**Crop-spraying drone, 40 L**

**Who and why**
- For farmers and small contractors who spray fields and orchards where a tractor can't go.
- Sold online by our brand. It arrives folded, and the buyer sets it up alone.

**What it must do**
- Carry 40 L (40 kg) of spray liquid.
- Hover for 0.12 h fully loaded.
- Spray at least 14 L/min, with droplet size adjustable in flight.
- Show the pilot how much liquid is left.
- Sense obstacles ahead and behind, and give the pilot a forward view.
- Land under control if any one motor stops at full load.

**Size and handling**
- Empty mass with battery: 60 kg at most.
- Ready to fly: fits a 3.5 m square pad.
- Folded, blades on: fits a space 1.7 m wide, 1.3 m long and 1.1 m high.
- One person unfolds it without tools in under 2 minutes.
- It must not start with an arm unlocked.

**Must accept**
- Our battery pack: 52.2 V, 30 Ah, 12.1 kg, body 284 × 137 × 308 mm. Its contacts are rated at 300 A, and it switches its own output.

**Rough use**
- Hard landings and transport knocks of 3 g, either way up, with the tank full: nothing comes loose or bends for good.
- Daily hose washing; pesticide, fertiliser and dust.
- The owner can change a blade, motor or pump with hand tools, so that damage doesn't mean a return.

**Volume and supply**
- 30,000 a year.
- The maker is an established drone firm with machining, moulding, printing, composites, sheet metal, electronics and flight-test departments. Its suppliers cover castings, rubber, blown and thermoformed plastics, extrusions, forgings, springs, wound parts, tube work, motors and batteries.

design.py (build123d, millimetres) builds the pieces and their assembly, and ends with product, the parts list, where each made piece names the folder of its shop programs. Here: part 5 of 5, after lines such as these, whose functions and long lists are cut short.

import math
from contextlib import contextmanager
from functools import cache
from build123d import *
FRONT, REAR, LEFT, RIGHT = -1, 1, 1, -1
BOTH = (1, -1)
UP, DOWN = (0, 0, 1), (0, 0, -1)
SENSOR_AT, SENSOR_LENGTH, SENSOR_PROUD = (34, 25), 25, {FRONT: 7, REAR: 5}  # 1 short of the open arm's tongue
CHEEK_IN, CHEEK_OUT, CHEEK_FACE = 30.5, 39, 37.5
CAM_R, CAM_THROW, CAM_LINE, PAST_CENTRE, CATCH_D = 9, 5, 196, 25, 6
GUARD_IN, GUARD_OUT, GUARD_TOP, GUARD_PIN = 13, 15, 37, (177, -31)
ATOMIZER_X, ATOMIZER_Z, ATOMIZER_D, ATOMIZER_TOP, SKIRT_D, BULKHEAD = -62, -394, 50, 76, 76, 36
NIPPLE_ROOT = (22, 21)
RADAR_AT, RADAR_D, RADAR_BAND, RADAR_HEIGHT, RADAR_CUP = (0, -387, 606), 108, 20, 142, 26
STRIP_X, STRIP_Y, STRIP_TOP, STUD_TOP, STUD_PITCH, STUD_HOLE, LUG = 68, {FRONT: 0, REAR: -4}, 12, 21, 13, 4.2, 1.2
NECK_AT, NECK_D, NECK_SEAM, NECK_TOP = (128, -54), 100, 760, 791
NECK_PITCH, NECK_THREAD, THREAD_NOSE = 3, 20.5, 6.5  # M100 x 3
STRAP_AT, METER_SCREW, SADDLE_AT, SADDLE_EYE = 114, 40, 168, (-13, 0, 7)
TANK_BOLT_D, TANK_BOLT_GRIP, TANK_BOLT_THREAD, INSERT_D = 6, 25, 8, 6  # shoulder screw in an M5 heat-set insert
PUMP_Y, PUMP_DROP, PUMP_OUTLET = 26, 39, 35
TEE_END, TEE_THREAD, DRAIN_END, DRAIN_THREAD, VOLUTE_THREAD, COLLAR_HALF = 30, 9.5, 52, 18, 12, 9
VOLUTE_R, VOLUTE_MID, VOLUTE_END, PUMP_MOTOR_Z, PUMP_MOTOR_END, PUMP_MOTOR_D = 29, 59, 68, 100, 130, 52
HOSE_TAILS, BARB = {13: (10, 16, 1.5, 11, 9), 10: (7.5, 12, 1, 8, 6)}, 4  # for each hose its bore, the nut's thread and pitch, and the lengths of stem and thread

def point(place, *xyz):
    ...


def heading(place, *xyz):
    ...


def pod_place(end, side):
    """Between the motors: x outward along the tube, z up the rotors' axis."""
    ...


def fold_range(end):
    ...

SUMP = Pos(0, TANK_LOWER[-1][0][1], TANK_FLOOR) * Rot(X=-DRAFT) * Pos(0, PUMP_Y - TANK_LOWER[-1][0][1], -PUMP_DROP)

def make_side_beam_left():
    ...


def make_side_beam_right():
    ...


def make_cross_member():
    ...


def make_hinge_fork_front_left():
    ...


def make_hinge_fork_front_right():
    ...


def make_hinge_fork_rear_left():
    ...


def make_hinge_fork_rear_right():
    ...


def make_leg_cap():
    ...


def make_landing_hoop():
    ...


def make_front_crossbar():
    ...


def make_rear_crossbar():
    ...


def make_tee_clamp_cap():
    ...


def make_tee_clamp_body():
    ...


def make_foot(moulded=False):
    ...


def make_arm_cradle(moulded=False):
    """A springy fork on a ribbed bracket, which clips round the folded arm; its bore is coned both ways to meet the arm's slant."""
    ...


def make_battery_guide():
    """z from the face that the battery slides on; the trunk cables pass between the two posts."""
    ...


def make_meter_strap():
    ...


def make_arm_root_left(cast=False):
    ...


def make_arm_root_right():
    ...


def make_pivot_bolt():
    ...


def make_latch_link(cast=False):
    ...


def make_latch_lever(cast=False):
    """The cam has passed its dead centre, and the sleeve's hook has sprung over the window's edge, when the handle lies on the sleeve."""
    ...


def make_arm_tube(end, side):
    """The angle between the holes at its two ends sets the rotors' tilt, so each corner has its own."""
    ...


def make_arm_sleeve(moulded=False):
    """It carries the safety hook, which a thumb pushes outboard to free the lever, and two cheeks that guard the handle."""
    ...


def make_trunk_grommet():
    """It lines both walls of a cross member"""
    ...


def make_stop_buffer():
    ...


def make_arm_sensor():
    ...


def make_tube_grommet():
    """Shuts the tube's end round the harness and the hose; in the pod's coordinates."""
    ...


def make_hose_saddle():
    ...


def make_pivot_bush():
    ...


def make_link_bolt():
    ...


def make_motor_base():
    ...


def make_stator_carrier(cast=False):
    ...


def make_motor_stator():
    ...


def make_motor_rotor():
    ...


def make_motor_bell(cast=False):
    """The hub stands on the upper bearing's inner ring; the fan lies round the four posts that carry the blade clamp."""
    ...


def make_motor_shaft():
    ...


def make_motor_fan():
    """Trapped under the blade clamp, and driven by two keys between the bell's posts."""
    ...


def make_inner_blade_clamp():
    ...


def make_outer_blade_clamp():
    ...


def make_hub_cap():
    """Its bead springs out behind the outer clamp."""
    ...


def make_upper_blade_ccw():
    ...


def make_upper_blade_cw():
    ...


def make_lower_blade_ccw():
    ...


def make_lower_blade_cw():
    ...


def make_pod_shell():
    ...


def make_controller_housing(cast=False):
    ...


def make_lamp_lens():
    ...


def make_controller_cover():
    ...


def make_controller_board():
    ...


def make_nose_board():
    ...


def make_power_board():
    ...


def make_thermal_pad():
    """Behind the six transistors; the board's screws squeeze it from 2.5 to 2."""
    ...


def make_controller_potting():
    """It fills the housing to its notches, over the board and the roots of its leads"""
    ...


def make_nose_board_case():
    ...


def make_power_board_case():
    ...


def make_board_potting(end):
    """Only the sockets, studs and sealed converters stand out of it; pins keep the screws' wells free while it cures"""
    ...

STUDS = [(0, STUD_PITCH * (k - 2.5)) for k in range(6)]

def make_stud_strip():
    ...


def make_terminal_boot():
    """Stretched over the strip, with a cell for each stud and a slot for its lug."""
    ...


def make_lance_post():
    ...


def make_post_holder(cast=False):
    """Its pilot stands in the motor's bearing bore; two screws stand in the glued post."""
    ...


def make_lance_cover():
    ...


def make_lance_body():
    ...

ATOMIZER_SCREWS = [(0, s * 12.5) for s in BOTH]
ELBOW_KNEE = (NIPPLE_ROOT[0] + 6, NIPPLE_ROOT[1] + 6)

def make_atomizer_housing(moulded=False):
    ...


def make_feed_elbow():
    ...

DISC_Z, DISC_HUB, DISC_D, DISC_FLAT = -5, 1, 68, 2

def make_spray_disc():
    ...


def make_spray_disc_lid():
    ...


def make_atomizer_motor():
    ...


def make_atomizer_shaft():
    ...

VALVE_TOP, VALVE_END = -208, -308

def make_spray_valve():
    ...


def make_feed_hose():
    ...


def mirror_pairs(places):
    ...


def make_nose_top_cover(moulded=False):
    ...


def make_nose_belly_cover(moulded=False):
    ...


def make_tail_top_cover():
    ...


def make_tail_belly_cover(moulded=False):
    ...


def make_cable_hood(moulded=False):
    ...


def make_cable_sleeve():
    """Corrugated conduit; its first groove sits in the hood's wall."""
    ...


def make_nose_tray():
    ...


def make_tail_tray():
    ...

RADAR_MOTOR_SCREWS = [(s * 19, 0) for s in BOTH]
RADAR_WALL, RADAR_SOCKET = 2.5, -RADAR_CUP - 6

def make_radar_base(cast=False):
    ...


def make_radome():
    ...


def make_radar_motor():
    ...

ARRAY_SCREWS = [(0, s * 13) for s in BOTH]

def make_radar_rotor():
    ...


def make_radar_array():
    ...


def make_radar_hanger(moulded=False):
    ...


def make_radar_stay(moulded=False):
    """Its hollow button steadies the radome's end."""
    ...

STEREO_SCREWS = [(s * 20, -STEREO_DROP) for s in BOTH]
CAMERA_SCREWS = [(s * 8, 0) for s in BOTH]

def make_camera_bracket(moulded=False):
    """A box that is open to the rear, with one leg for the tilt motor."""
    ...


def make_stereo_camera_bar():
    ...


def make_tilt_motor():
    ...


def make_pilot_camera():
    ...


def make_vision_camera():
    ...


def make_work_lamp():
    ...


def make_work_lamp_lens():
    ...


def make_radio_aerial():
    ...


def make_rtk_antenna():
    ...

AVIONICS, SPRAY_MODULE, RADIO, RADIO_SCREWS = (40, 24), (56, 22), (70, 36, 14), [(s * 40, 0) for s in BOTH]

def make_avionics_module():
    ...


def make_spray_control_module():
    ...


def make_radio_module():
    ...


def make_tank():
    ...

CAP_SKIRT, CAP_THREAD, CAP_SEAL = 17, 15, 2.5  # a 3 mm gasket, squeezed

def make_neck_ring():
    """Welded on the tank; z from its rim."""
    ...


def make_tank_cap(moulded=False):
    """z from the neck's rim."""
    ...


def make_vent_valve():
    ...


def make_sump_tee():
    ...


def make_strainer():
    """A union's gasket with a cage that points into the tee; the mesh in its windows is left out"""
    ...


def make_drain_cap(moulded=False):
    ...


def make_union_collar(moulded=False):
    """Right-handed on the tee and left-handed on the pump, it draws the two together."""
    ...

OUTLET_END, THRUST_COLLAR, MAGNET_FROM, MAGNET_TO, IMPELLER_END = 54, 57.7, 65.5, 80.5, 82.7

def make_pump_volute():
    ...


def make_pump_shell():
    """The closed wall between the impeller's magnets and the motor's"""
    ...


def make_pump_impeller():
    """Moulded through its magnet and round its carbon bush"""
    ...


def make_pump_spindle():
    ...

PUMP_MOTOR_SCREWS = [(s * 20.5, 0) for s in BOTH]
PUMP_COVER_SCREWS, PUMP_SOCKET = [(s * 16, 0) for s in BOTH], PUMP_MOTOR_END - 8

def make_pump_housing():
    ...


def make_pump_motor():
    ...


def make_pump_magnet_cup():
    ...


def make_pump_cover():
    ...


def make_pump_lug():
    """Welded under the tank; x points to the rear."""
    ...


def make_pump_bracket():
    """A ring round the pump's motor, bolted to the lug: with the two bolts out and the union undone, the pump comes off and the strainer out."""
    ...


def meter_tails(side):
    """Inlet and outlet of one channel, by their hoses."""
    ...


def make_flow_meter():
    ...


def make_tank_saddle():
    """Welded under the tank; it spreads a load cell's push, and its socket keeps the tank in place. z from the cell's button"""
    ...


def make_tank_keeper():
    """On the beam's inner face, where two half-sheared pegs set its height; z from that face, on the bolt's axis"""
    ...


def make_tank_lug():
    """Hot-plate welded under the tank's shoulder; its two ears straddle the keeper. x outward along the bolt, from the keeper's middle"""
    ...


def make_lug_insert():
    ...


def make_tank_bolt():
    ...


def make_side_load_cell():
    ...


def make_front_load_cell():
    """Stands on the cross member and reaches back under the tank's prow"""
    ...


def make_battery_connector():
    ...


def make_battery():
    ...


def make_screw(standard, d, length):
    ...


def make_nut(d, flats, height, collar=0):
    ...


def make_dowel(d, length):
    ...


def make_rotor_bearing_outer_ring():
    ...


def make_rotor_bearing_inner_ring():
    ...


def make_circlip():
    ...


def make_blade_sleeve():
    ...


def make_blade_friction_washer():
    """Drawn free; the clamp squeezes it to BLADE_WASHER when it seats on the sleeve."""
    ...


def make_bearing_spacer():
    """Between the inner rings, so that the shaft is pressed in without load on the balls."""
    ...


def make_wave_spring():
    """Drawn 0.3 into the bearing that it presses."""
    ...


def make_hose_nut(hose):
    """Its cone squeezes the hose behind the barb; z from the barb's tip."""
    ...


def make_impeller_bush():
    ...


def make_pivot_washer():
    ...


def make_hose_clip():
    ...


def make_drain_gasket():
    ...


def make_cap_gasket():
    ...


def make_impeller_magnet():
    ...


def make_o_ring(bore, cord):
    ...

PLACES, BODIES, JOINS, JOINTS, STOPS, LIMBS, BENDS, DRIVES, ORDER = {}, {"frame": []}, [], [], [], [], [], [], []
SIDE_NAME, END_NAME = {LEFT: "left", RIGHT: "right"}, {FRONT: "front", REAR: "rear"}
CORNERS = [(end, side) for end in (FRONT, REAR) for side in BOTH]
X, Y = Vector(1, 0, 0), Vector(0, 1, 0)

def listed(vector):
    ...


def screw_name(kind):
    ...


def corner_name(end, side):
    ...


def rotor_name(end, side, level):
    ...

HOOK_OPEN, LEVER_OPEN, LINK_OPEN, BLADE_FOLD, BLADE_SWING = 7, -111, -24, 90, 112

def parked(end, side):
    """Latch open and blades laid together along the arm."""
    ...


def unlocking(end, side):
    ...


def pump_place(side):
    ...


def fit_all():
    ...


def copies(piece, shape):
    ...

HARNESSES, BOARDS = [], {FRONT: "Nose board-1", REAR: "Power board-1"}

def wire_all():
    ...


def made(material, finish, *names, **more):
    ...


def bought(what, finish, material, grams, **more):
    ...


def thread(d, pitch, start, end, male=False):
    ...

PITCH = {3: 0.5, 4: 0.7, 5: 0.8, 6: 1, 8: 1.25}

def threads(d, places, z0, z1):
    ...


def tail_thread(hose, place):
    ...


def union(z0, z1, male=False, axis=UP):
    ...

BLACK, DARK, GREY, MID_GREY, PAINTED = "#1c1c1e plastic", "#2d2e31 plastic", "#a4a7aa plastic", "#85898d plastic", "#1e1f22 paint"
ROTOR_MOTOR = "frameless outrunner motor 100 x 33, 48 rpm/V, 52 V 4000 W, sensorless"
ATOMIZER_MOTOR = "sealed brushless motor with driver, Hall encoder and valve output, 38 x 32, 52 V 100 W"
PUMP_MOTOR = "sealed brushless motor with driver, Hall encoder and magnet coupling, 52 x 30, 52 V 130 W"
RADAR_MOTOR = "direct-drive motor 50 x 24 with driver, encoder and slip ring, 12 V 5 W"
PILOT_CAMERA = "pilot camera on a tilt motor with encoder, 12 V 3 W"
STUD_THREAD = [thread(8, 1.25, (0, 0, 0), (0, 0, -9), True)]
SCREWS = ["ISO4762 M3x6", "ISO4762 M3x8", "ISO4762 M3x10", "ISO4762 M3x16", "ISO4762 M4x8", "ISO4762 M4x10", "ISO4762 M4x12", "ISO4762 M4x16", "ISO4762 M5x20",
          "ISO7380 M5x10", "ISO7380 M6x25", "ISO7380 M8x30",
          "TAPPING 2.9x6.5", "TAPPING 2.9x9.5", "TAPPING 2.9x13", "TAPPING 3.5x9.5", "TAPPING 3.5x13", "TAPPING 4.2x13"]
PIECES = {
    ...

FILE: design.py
    **made("HDPE", BLACK, "Sump tee", threads=[*[union(TEE_END - TEE_THREAD, TEE_END, True, X * s) for s in BOTH], union(DRAIN_END - DRAIN_THREAD, DRAIN_END - THREAD_NOSE, True, Y)]),
    **made("HDPE", BLACK, "Pump bracket", "Pump lug"),
    **made("HDPE", "#ece9df plastic", "Tank", "Tank saddle", "Tank lug"),
    **made("HDPE", "#ece9df plastic", "Neck ring", threads=[thread(NECK_D, NECK_PITCH, (0, 0, -THREAD_NOSE), (0, 0, -NECK_THREAD), True)]),
    **made("PP", DARK, "Tank cap", threads=[thread(NECK_D, NECK_PITCH, (0, 0, -CAP_SKIRT), (0, 0, CAP_THREAD - CAP_SKIRT))]),
    **made("ASA", GREY, "Nose top cover", "Nose belly cover", "Tail top cover", "Tail belly cover"),
    **made("ASA", MID_GREY, "Radome"),
    **made("ASA", "#55585c plastic", "Cable hood"),
    "Front lamp lens": {"folder": "lamp_lens", "material": "PC", "finish": "#e0202c plastic"},
    "Rear lamp lens": {"folder": "lamp_lens", "material": "PC", "finish": "#30d040 plastic"},
    **made("FR4", "green paint", "Controller board", "Nose board", "Power board"),
    **{f"Arm tube {corner_name(*corner)}": bought(f"roll-wrapped carbon fibre tube with an outer glass ply, ground to 49.9 h9, bore 46, cut to 688, drilled for the {corner_name(*corner)} arm",
                                                  "#2b2c2f plastic", "carbon fibre", 320) for corner in CORNERS},
    "Stop buffer": bought("polyurethane stop buffer 8 x 8, 95 Shore A, stud M3 x 6", "black rubber", "TPU", 1, threads=[thread(3, PITCH[3], (0, 0, 0), (0, 0, -6), True)]),
    "Arm sensor": bought("inductive proximity sensor M5 x 25, range 1.5 on aluminium, IP67, 12 V 0.1 W, with thread lock", "stainless steel", "stainless steel 304", 3,
                         threads=[thread(5, 0.5, (0, 0, 0), (0, 0, -SENSOR_LENGTH), True)]),
    "Guard pin": {"bought": "ISO2338 3x30"},
    "Link pin": {"bought": "ISO2338 5x32"},
    "Lock nut M4": {"bought": "ISO10511 M4"},
    "Bearing spacer": bought("spacer ring 25.2 x 30 x 20, faces ground", "aluminium", "aluminium", 11),
    "Wave spring": bought("gap-type wave spring 46.5 x 41 x 0.8, four waves, free height 2.75, 300 N at 2", "stainless steel", "stainless spring steel 301", 2.3, flexible=True),
    "Impeller bush": bought("carbon graphite flanged bush 4.06 x 7 x 22.7", BLACK, "graphite", 1),
    **{f"Hose nut {hose}": bought(f"hose nut M{d} x {pitch} for hose {hose} x {bore}", BLACK, "PP-GF30", d // 5, threads=[thread(d, pitch, (0, 0, 1 - stem - length), (0, 0, -stem))])
       for hose, (bore, d, pitch, stem, length) in HOSE_TAILS.items()},
    "Stud strip": bought("board-mount terminal strip, six studs M5 at 13, 125 A a stud", BLACK, "PBT-GF30", 48, threads=[thread(5, PITCH[5], (*at, STRIP_TOP), (*at, STUD_TOP), True) for at in STUDS]),
    "Terminal boot": bought("silicone boot for a six-stud strip, filled with dielectric grease", "black rubber", "silicone", 9),
    **{f"{name} potting": bought(f"clear two-part polyurethane potting compound, 50 Shore A, {grams} ml", "clear", "polyurethane rubber", grams) for name, grams in (("Controller", 20), ("Nose board", 95), ("Power board", 140))},
    "Motor stator": bought(ROTOR_MOTOR, "copper", "electrical steel", 700),
    "Motor rotor": bought(ROTOR_MOTOR, PAINTED, "steel", 330),
    "Rotor bearing outer ring": {"bought": "BEARING 6005"},
    "Rotor bearing inner ring": {"bought": "BEARING 6005"},
    "Circlip": bought("circlip DIN 471 25 x 1.2", "stainless steel", "stainless spring steel 301", 2, flexible=True),
    "Blade sleeve": bought("spacer sleeve 8.2 x 14 x 14", "stainless steel", "stainless steel 304", 11),
    "Blade friction washer": bought("PTFE-faced rubber friction washer 14 x 32 x 1.2", "white plastic", "rubber EPDM", 1),
    "Pivot bush": bought("flanged bronze bush ISO 4379 10 x 14 x 10", "brass", "phosphor bronze", 8),
    "Pivot washer": {"bought": "ISO7089 M8"},
    "Link bolt": bought("shoulder screw 6 x 75, M5", "stainless steel", "stainless steel 304", 20, threads=[thread(5, 0.8, (0, 0, -2 * CHEEK_FACE), (0, 0, -2 * CHEEK_FACE - 9.5), True)]),
    "Catch pin": bought("hardened dowel pin ISO 8734 6 x 18", "stainless steel", "stainless steel 420", 4),
    "Lever pin": {"bought": "ISO2338 5x32"},
    "Lock nut M8": {"bought": "ISO7040 M8"},
    "Lock nut M5": {"bought": "ISO7040 M5"},
    "Lock nut M3": {"bought": "ISO10511 M3"},
    "Thin nut M8": {"bought": "ISO4035 M8"},
    "Cable sleeve": bought("corrugated rubber cable bellows, bore 20", "black rubber", "rubber EPDM", 6),
    "Hose saddle": bought("nylon P-clip 10", BLACK, "PA6", 1),
    "Trunk grommet": bought("rubber sleeve grommet for a 22 hole, grip 30, bore 19.5", "black rubber", "rubber EPDM", 3),
    "Tube grommet": bought("slit two-hole rubber bung 46 x 12", "black rubber", "rubber EPDM", 18),
    "Thermal pad": bought("soft silicone gap pad 39 x 33 x 2.5, die-cut, 5 W/mK", "grey rubber", "silicone", 10),
    "Atomizer motor": bought(ATOMIZER_MOTOR, PAINTED, "aluminium", 95, threads=threads(3, ATOMIZER_SCREWS, BULKHEAD, BULKHEAD + 7)),
    "Atomizer shaft": bought(ATOMIZER_MOTOR, "stainless steel", "stainless steel 316", 16, threads=[thread(5, 0.8, (0, 0, DISC_HUB), (0, 0, DISC_Z - 8), True)]),
    "Spray valve": bought("solenoid valve, normally shut, bore 6.4, 12 V 5 W", BLACK, "PP", 70, threads=[tail_thread(10, Pos(0, 0, VALVE_TOP))]),
    "Feed elbow": bought("45 degree hose elbow, barb 10", BLACK, "PP-GF30", 1.2),
    "Feed hose": bought("silicone hose 14 x 9.5", "#dcdcd4 plastic", "silicone", 7),
    "Hose clip": bought("spring wire hose clip 14", "stainless steel", "stainless spring steel 301", 0.7, flexible=True),
    "Pump motor": bought(PUMP_MOTOR, PAINTED, "aluminium", 170,
                         threads=threads(3, PUMP_MOTOR_SCREWS, PUMP_MOTOR_Z, PUMP_MOTOR_Z + 7) + threads(3, PUMP_COVER_SCREWS, PUMP_MOTOR_END, PUMP_MOTOR_END - 7)),
    "Pump magnet cup": bought(PUMP_MOTOR, "steel", "steel", 65),
    "Impeller magnet": bought("encapsulated NdFeB ring magnet 21 x 15, bore 12 with a flat, 6 poles", BLACK, "neodymium", 26),
    "Pump spindle": bought("ceramic pump spindle 4 x 35.5 with thrust collar", "white plastic", "ceramic", 2),
    "Pump O-ring": {"bought": "ORING 50x1.5", "material": "rubber FKM"},
    "Drain gasket": bought("flat gasket 27.6 x 23 x 2", "black rubber", "rubber FKM", 1),
    "Cap gasket": bought("flat gasket 96 x 88 x 3", "black rubber", "rubber EPDM", 6),
    "Strainer": bought("flat gasket 27.6 x 19 x 2 with conical strainer, 50 mesh", "black rubber", "rubber FKM", 3),
    "Vent valve": bought("umbrella vent valve for a 12 hole", "black rubber", "rubber EPDM", 2),
    "Flow meter": bought("two-channel electromagnetic flow meter, 12 L/min a channel, 12 V 1 W", BLACK, "PP", 220,
                         threads=threads(4, mirror_pairs([(METER_SCREW, 0)]), 0, -9) + [tail_thread(*tail) for side in BOTH for tail in meter_tails(side).items()]),
    "Lug insert": {"bought": f"INSERT M5x{TANK_BOLT_THREAD}"},
    "Tank bolt, nylon patch lock": bought(f"shoulder screw {TANK_BOLT_D} x {TANK_BOLT_GRIP}, thread M5 {TANK_BOLT_THREAD} long with nylon patch, A2-70", "stainless steel", "stainless steel 304", 9,
                                          threads=[thread(5, PITCH[5], (0, 0, -TANK_BOLT_GRIP), (0, 0, -TANK_BOLT_GRIP - TANK_BOLT_THREAD), True)]),
    "Side load cell": bought("button load cell 50 kg", PAINTED, "aluminium", 40),
    "Front load cell": bought("single-point load cell 50 kg", "aluminium", "aluminium", 100),
    "Radar motor": bought(RADAR_MOTOR, PAINTED, "aluminium", 90, threads=threads(3, RADAR_MOTOR_SCREWS, RADAR_WALL - RADAR_CUP, RADAR_WALL - RADAR_CUP + 7)),
    "Radar rotor": bought(RADAR_MOTOR, "aluminium", "aluminium", 40, threads=threads(3, ARRAY_SCREWS, 9, 2)),
    "Radar array": bought("phased-array radar module 24 GHz, 12 V 12 W", "green paint", "FR4", 130),
    "Stereo camera bar": bought("stereo camera module, base 136, 12 V 2 W", DARK, "aluminium", 80, threads=threads(3, [(x, 0) for x, _ in STEREO_SCREWS], 0, 7)),
    "Camera tilt motor": bought(PILOT_CAMERA, MID_GREY, "aluminium", 25, threads=threads(3, CAMERA_SCREWS, 0, 7)),
    "Pilot camera": bought(PILOT_CAMERA, DARK, "aluminium", 40),
    "Vision camera": bought("barrel camera module 13 x 18, 12 V 1 W", BLACK, "aluminium", 6),
    "Work lamp": bought("twin LED work lamp 12 V 8 W", "#4a4c50 paint", "aluminium", 15, threads=STUD_THREAD),
    "Work lamp lens": bought("LED collimator lens 16", "#fff6c8 plastic", "acrylic", 1),
    "Radio aerial": bought("stud-mount aerial 2.4 and 5.8 GHz", BLACK, "ASA", 15, threads=STUD_THREAD),
    "RTK antenna": bought("helical RTK antenna with receiver, 38 x 30, 12 V 1 W", GREY, "ASA", 30, threads=STUD_THREAD),
    "Avionics module": bought("flight controller with IMU, compass and barometer, two supply inputs, two CAN ports and eight PWM outputs, potted, 12 V 12 W", PAINTED, "aluminium", 220, threads=threads(3, RADIO_SCREWS, AVIONICS[1], AVIONICS[1] - 7)),
    "Radio module": bought("radio and video link module, 12 V 6 W", PAINTED, "aluminium", 70),
    "Spray control module": bought("spray controller with load cell inputs, potted, 52 V 4 W", PAINTED, "aluminium", 240),
    "Battery connector": bought("blade battery connector, 10 power and 2 data blades, insulated tails, 60 V 300 A", BLACK, "copper", 220),
    "Battery": bought("lithium battery 14S 52.2 V 30 Ah with protection board, CAN gauge, fuse, thermistor and power switch", "#3d4043 plastic", "PC-ABS V0", 12100),
    **{screw_name(kind): {"bought": kind} for kind in SCREWS},
}


def cap_tether():
    neck = Pos(*NECK_AT, NECK_TOP) * Rot(Z=-105)
    loop = [((63.8, 0, -2), (1, 0, 0)), ((76, 0, -15), DOWN), ((NECK_D / 2 + 1.4, 0, -28), (-1, 0, 0))]
    return {"d": 3, "finish": "white plastic", "through": [["frame", listed(point(neck, *at)), listed(heading(neck, *way))] for at, way in loop]}


def flows():
    """From the sump through each pump, and from each valve into its atomizer; hoses and the flow meter lie between."""
    ways = [(point(SUMP, 0, 0, PUMP_DROP - 3), point(pump_place(side), OUTLET_END - 3, 0, VOLUTE_MID)) for side in BOTH]
    ways += [(point(pod_place(REAR, side), 0, 0, VALVE_TOP - 3), point(pod_place(REAR, side), ATOMIZER_X + NIPPLE_ROOT[0], 0, ATOMIZER_Z + ELBOW_KNEE[1])) for side in BOTH]
    return [{"of": "water", "bar": 1.5, "in": listed(a), "out": listed(b), "bore": 6} for a, b in ways]


def show():
    rotors = [rotor_name(*corner, level) for corner in CORNERS for level in BOTH]
    others = [f"{unit} {side}" for unit in ("pump", "atomizer") for side in SIDE_NAME.values()] + ["front radar", "rear radar"]
    stowed = {joint: value for corner in CORNERS for joint, value in parked(*corner).items()}
    return [{"light": True, "seconds": 0.3},
            {"move": dict.fromkeys(rotors + others, 1440) | {"camera tilt": 60}, "seconds": 3.5, "steady": True},
            {"move": {joint: 1440 + stowed[joint] for joint in rotors} | {joint: value for corner in CORNERS for joint, value in unlocking(*corner).items()}, "seconds": 0.6},
            {"move": {joint: LEVER_OPEN for joint in stowed if "lever" in joint}, "seconds": 0.4},
            {"move": {joint: value for joint, value in stowed.items() if joint not in rotors} | {limb["name"]: 0 for limb in LIMBS}, "seconds": 0.8},
            *[{"move": {f"arm {corner_name(end, side)}": fold_range(end) for side in BOTH}, "seconds": 1.2} for end in (FRONT, REAR)]]


if __name__ == "__main__":
    fit_all()
    wire_all()
    assembly = Compound(children=[
        *copies("Side beam left", make_side_beam_left()),  # Side beam left
        *copies("Hinge fork front left", make_hinge_fork_front_left()),  # Hinge fork front left
        *copies("Hinge fork rear left", make_hinge_fork_rear_left()),  # Hinge fork rear left
        *copies("Cross member", make_cross_member()),  # Cross member
        *copies("Trunk grommet", make_trunk_grommet()),  # Trunk grommet
        *copies("Side beam right", make_side_beam_right()),  # Side beam right
        *copies("Hinge fork front right", make_hinge_fork_front_right()),  # Hinge fork front right
        *copies("Hinge fork rear right", make_hinge_fork_rear_right()),  # Hinge fork rear right
        *copies("Battery guide", make_battery_guide()),  # Battery guide
        *copies("Side load cell", make_side_load_cell()),  # Side load cell
        *copies("Tank keeper", make_tank_keeper()),  # Tank keeper
        *copies("Hose saddle", make_hose_saddle()),  # Hose saddle
        *copies("Arm cradle", make_arm_cradle()),  # Arm cradle
        *copies("Front load cell", make_front_load_cell()),  # Front load cell
        *copies("Meter strap", make_meter_strap()),  # Meter strap
        *copies("Flow meter", make_flow_meter()),  # Flow meter
        *copies("Landing hoop", make_landing_hoop()),  # Landing hoop
        *copies("Foot", make_foot()),  # Foot
        *copies("Leg cap", make_leg_cap()),  # Leg cap
        *copies("Front crossbar", make_front_crossbar()),  # Front crossbar
        *copies("Tee clamp cap", make_tee_clamp_cap()),  # Tee clamp cap
        *copies("Tee clamp body", make_tee_clamp_body()),  # Tee clamp body
        *copies("Rear crossbar", make_rear_crossbar()),  # Rear crossbar
        *copies("Radar hanger", make_radar_hanger()),  # Radar hanger
        *copies("Lock nut M3", make_nut(3, 5.5, 2.4, 4)),  # Lock nut M3
        *copies("Radar base", make_radar_base()),  # Radar base
        *copies("Radar motor", make_radar_motor()),  # Radar motor
        *copies("Radar rotor", make_radar_rotor()),  # Radar rotor
        *copies("Radar array", make_radar_array()),  # Radar array
        *copies("Radome", make_radome()),  # Radome
        *copies("Radar stay", make_radar_stay()),  # Radar stay
        *copies("Nose tray", make_nose_tray()),  # Nose tray
        *copies("Nose board", make_nose_board()),  # Nose board
        *copies("Avionics module", make_avionics_module()),  # Avionics module
        *copies("Tail tray", make_tail_tray()),  # Tail tray
        *copies("Power board", make_power_board()),  # Power board
        *copies("Spray control module", make_spray_control_module()),  # Spray control module
        *copies("Radio module", make_radio_module()),  # Radio module
        *copies("Battery connector", make_battery_connector()),  # Battery connector
        *copies("Nose board case", make_nose_board_case()),  # Nose board case
        *copies("Power board case", make_power_board_case()),  # Power board case
        *copies("Stud strip", make_stud_strip()),  # Stud strip
        *copies("Terminal boot", make_terminal_boot()),  # Terminal boot
        *copies("Nose board potting", make_board_potting(FRONT)),  # Nose board potting
        *copies("Power board potting", make_board_potting(REAR)),  # Power board potting
        *copies("Nose belly cover", make_nose_belly_cover()),  # Nose belly cover
        *copies("Work lamp", make_work_lamp()),  # Work lamp
        *copies("Thin nut M8", make_nut(8, 13, 4)),  # Thin nut M8
        *copies("Work lamp lens", make_work_lamp_lens()),  # Work lamp lens
        *copies("Radio aerial", make_radio_aerial()),  # Radio aerial
        *copies("Camera bracket", make_camera_bracket()),  # Camera bracket
        *copies("Stereo camera bar", make_stereo_camera_bar()),  # Stereo camera bar
        *copies("Camera tilt motor", make_tilt_motor()),  # Camera tilt motor
        *copies("Pilot camera", make_pilot_camera()),  # Pilot camera
        *copies("Cable hood", make_cable_hood()),  # Cable hood
        *copies("Cable sleeve", make_cable_sleeve()),  # Cable sleeve
        *copies("Tail belly cover", make_tail_belly_cover()),  # Tail belly cover
        *copies("Arm root left", make_arm_root_left()),  # Arm root left
        *copies("Catch pin", make_dowel(CATCH_D, 18)),  # Catch pin
        *copies("Arm tube front left", make_arm_tube(FRONT, LEFT)),  # Arm tube front left
        *copies("Arm tube front right", make_arm_tube(FRONT, RIGHT)),  # Arm tube front right
        *copies("Arm tube rear left", make_arm_tube(REAR, LEFT)),  # Arm tube rear left
        *copies("Arm tube rear right", make_arm_tube(REAR, RIGHT)),  # Arm tube rear right
        *copies("Stop buffer", make_stop_buffer()),  # Stop buffer
        *copies("Arm sensor", make_arm_sensor()),  # Arm sensor
        *copies("Guard pin", make_dowel(3, 2 * GUARD_OUT)),  # Guard pin
        *copies("Link pin", make_dowel(5, 32)),  # Link pin
        *copies("Bearing spacer", make_bearing_spacer()),  # Bearing spacer
        *copies("Wave spring", make_wave_spring()),  # Wave spring
        *copies("Controller potting", make_controller_potting()),  # Controller potting
        *copies("Arm sleeve", make_arm_sleeve()),  # Arm sleeve
        *copies("Tube grommet", make_tube_grommet()),  # Tube grommet
        *copies("Motor base", make_motor_base()),  # Motor base
        *copies("Stator carrier", make_stator_carrier()),  # Stator carrier
        *copies("Rotor bearing outer ring", make_rotor_bearing_outer_ring()),  # Rotor bearing outer ring
        *copies("Rotor bearing inner ring", make_rotor_bearing_inner_ring()),  # Rotor bearing inner ring
        *copies("Motor stator", make_motor_stator()),  # Motor stator
        *copies("Motor bell", make_motor_bell()),  # Motor bell
        *copies("Motor rotor", make_motor_rotor()),  # Motor rotor
        *copies("Motor shaft", make_motor_shaft()),  # Motor shaft
        *copies("Circlip", make_circlip()),  # Circlip
        *copies("Motor fan", make_motor_fan()),  # Motor fan
        *copies("Inner blade clamp", make_inner_blade_clamp()),  # Inner blade clamp
        *copies("Controller housing", make_controller_housing()),  # Controller housing
        *copies("Front lamp lens", make_lamp_lens()),  # Front lamp lens
        *copies("Thermal pad", make_thermal_pad()),  # Thermal pad
        *copies("Controller board", make_controller_board()),  # Controller board
        *copies("Pivot bush", make_pivot_bush()),  # Pivot bush
        *copies("Pivot bolt", make_pivot_bolt()),  # Pivot bolt
        *copies("Pivot washer", make_pivot_washer()),  # Pivot washer
        *copies("Lock nut M8", make_nut(8, 13, 6.8, 9.2)),  # Lock nut M8
        *copies("Latch link", make_latch_link()),  # Latch link
        *copies("Link bolt", make_link_bolt()),  # Link bolt
        *copies("Lock nut M5", make_nut(5, 8, 4.7, 6.2)),  # Lock nut M5
        *copies("Latch lever", make_latch_lever()),  # Latch lever
        *copies("Lever pin", make_dowel(5, 32)),  # Lever pin
        *copies("Arm root right", make_arm_root_right()),  # Arm root right
        *copies("Post holder", make_post_holder()),  # Post holder
        *copies("Lance post", make_lance_post()),  # Lance post
        *copies("Rear lamp lens", make_lamp_lens()),  # Rear lamp lens
        *copies("Controller cover", make_controller_cover()),  # Controller cover
        *copies("Pod shell", make_pod_shell()),  # Pod shell
        *copies("Blade sleeve", make_blade_sleeve()),  # Blade sleeve
        *copies("Blade friction washer", make_blade_friction_washer()),  # Blade friction washer
        *copies("Upper blade cw", make_upper_blade_cw()),  # Upper blade cw
        *copies("Outer blade clamp", make_outer_blade_clamp()),  # Outer blade clamp
        *copies("Hub cap", make_hub_cap()),  # Hub cap
        *copies("Lower blade ccw", make_lower_blade_ccw()),  # Lower blade ccw
        *copies("Upper blade ccw", make_upper_blade_ccw()),  # Upper blade ccw
        *copies("Lower blade cw", make_lower_blade_cw()),  # Lower blade cw
        *copies("Lance body", make_lance_body()),  # Lance body
        *copies("Atomizer housing", make_atomizer_housing()),  # Atomizer housing
        *copies("Atomizer motor", make_atomizer_motor()),  # Atomizer motor
        *copies("Atomizer shaft", make_atomizer_shaft()),  # Atomizer shaft
        *copies("Spray disc", make_spray_disc()),  # Spray disc
        *copies("Spray disc lid", make_spray_disc_lid()),  # Spray disc lid
        *copies("Feed elbow", make_feed_elbow()),  # Feed elbow
        *copies("Feed hose", make_feed_hose()),  # Feed hose
        *copies("Spray valve", make_spray_valve()),  # Spray valve
        *copies("Hose clip", make_hose_clip()),  # Hose clip
        *copies("Lance cover", make_lance_cover()),  # Lance cover
        *copies("Nose top cover", make_nose_top_cover()),  # Nose top cover
        *copies("Vision camera", make_vision_camera()),  # Vision camera
        *copies("Tail top cover", make_tail_top_cover()),  # Tail top cover
        *copies("RTK antenna", make_rtk_antenna()),  # RTK antenna
        *copies("Tank", make_tank()),  # Tank
        *copies("Tank saddle", make_tank_saddle()),  # Tank saddle
        *copies("Tank lug", make_tank_lug()),  # Tank lug
        *copies("Lug insert", make_lug_insert()),  # Lug insert
        *copies("Tank bolt, nylon patch lock", make_tank_bolt()),  # Tank bolt, nylon patch lock
        *copies("Neck ring", make_neck_ring()),  # Neck ring
        *copies("Sump tee", make_sump_tee()),  # Sump tee
        *copies("Drain gasket", make_drain_gasket()),  # Drain gasket
        *copies("Drain cap", make_drain_cap()),  # Drain cap
        *copies("Union collar", make_union_collar()),  # Union collar
        *copies("Strainer", make_strainer()),  # Strainer
        *copies("Pump volute", make_pump_volute()),  # Pump volute
        *copies("Pump O-ring", make_o_ring(50, 1.5)),  # Pump O-ring
        *copies("Pump shell", make_pump_shell()),  # Pump shell
        *copies("Impeller magnet", make_impeller_magnet()),  # Impeller magnet
        *copies("Pump impeller", make_pump_impeller()),  # Pump impeller
        *copies("Pump spindle", make_pump_spindle()),  # Pump spindle
        *copies("Pump housing", make_pump_housing()),  # Pump housing
        *copies("Pump motor", make_pump_motor()),  # Pump motor
        *copies("Pump magnet cup", make_pump_magnet_cup()),  # Pump magnet cup
        *copies("Pump bracket", make_pump_bracket()),  # Pump bracket
        *copies("Pump lug", make_pump_lug()),  # Pump lug
        *copies("Lock nut M4", make_nut(4, 7, 3.2, 5)),  # Lock nut M4
        *copies("Impeller bush", make_impeller_bush()),  # Impeller bush
        *copies("Hose nut 13", make_hose_nut(13)),  # Hose nut 13
        *copies("Hose nut 10", make_hose_nut(10)),  # Hose nut 10
        *copies("Pump cover", make_pump_cover()),  # Pump cover
        *copies("Cap gasket", make_cap_gasket()),  # Cap gasket
        *copies("Tank cap", make_tank_cap()),  # Tank cap

        *copies("Vent valve", make_vent_valve()),  # Vent valve
        *copies("Battery", make_battery()),  # Battery
        *copies("Button screw M5x10, thread lock", make_screw("ISO7380", 5, 10)),  # Button screw M5x10, thread lock
        *copies("Button screw M6x25, thread lock", make_screw("ISO7380", 6, 25)),  # Button screw M6x25, thread lock
        *copies("Button screw M8x30, thread lock", make_screw("ISO7380", 8, 30)),  # Button screw M8x30, thread lock
        *copies("Cap screw M3x10, nylon patch lock", make_screw("ISO4762", 3, 10)),  # Cap screw M3x10, nylon patch lock
        *copies("Cap screw M3x16, nylon patch lock", make_screw("ISO4762", 3, 16)),  # Cap screw M3x16, nylon patch lock
        *copies("Cap screw M3x6, nylon patch lock", make_screw("ISO4762", 3, 6)),  # Cap screw M3x6, nylon patch lock
        *copies("Cap screw M3x8, nylon patch lock", make_screw("ISO4762", 3, 8)),  # Cap screw M3x8, nylon patch lock
        *copies("Cap screw M4x10, nylon patch lock", make_screw("ISO4762", 4, 10)),  # Cap screw M4x10, nylon patch lock
        *copies("Cap screw M4x12, nylon patch lock", make_screw("ISO4762", 4, 12)),  # Cap screw M4x12, nylon patch lock
        *copies("Cap screw M4x16, nylon patch lock", make_screw("ISO4762", 4, 16)),  # Cap screw M4x16, nylon patch lock
        *copies("Cap screw M4x8, nylon patch lock", make_screw("ISO4762", 4, 8)),  # Cap screw M4x8, nylon patch lock
        *copies("Cap screw M5x20, nylon patch lock", make_screw("ISO4762", 5, 20)),  # Cap screw M5x20, nylon patch lock
        *copies("Tapping screw 2.9x13", make_screw("TAPPING", 2.9, 13)),  # Tapping screw 2.9x13
        *copies("Tapping screw 2.9x6.5", make_screw("TAPPING", 2.9, 6.5)),  # Tapping screw 2.9x6.5
        *copies("Tapping screw 2.9x9.5", make_screw("TAPPING", 2.9, 9.5)),  # Tapping screw 2.9x9.5
        *copies("Tapping screw 3.5x13", make_screw("TAPPING", 3.5, 13)),  # Tapping screw 3.5x13
        *copies("Tapping screw 3.5x9.5", make_screw("TAPPING", 3.5, 9.5)),  # Tapping screw 3.5x9.5
        *copies("Tapping screw 4.2x13", make_screw("TAPPING", 4.2, 13)),  # Tapping screw 4.2x13
    ])
    product = {
        "name": "Agricultural spraying drone, folding coaxial octocopter, 40 L",
        "yearly": 30000,
        "pieces": PIECES,
        "bodies": BODIES,
        "joins": JOINS,
        "joints": sorted(JOINTS, key=lambda joint: joint["on"] != "frame"),
        "stops": STOPS,
        "limbs": LIMBS,
        "bends": BENDS,
        "cables": [cap_tether()],
        "drives": DRIVES,
        "tools": [{"on": "Tank-1", "at": [0, -70, 560], "payload_kg": 40}],
        "balances": True,
        # Rails: the battery's 52 V (232 A in hover, switched and fused in the pack, which also stops the drives) runs from the power board to the eight
        # speed controllers (29 A each, fused at 60 A), the spray controller and its two pumps (5 A) and the two atomizers with their valves (2 A each). Converters give 12 V, 3.3 A each:
        # A for flight controller, cameras and radio, B for front radar, work lamps and the flight controller's second input, C for rear radar and RTK antennas.
        # Each speed controller has its own isolated throttle line, backed by a 250 kbit/s motor CAN; sensors and battery have a second CAN, pumps and atomizers the spray controller's own.
        "harnesses": HARNESSES,
        "order": ORDER,
        "show": show(),
        "spec": {"grams": 52000, "volts": 52.2, "watts": 12000, "run_hours": 0.12, "flows": flows()},
    }
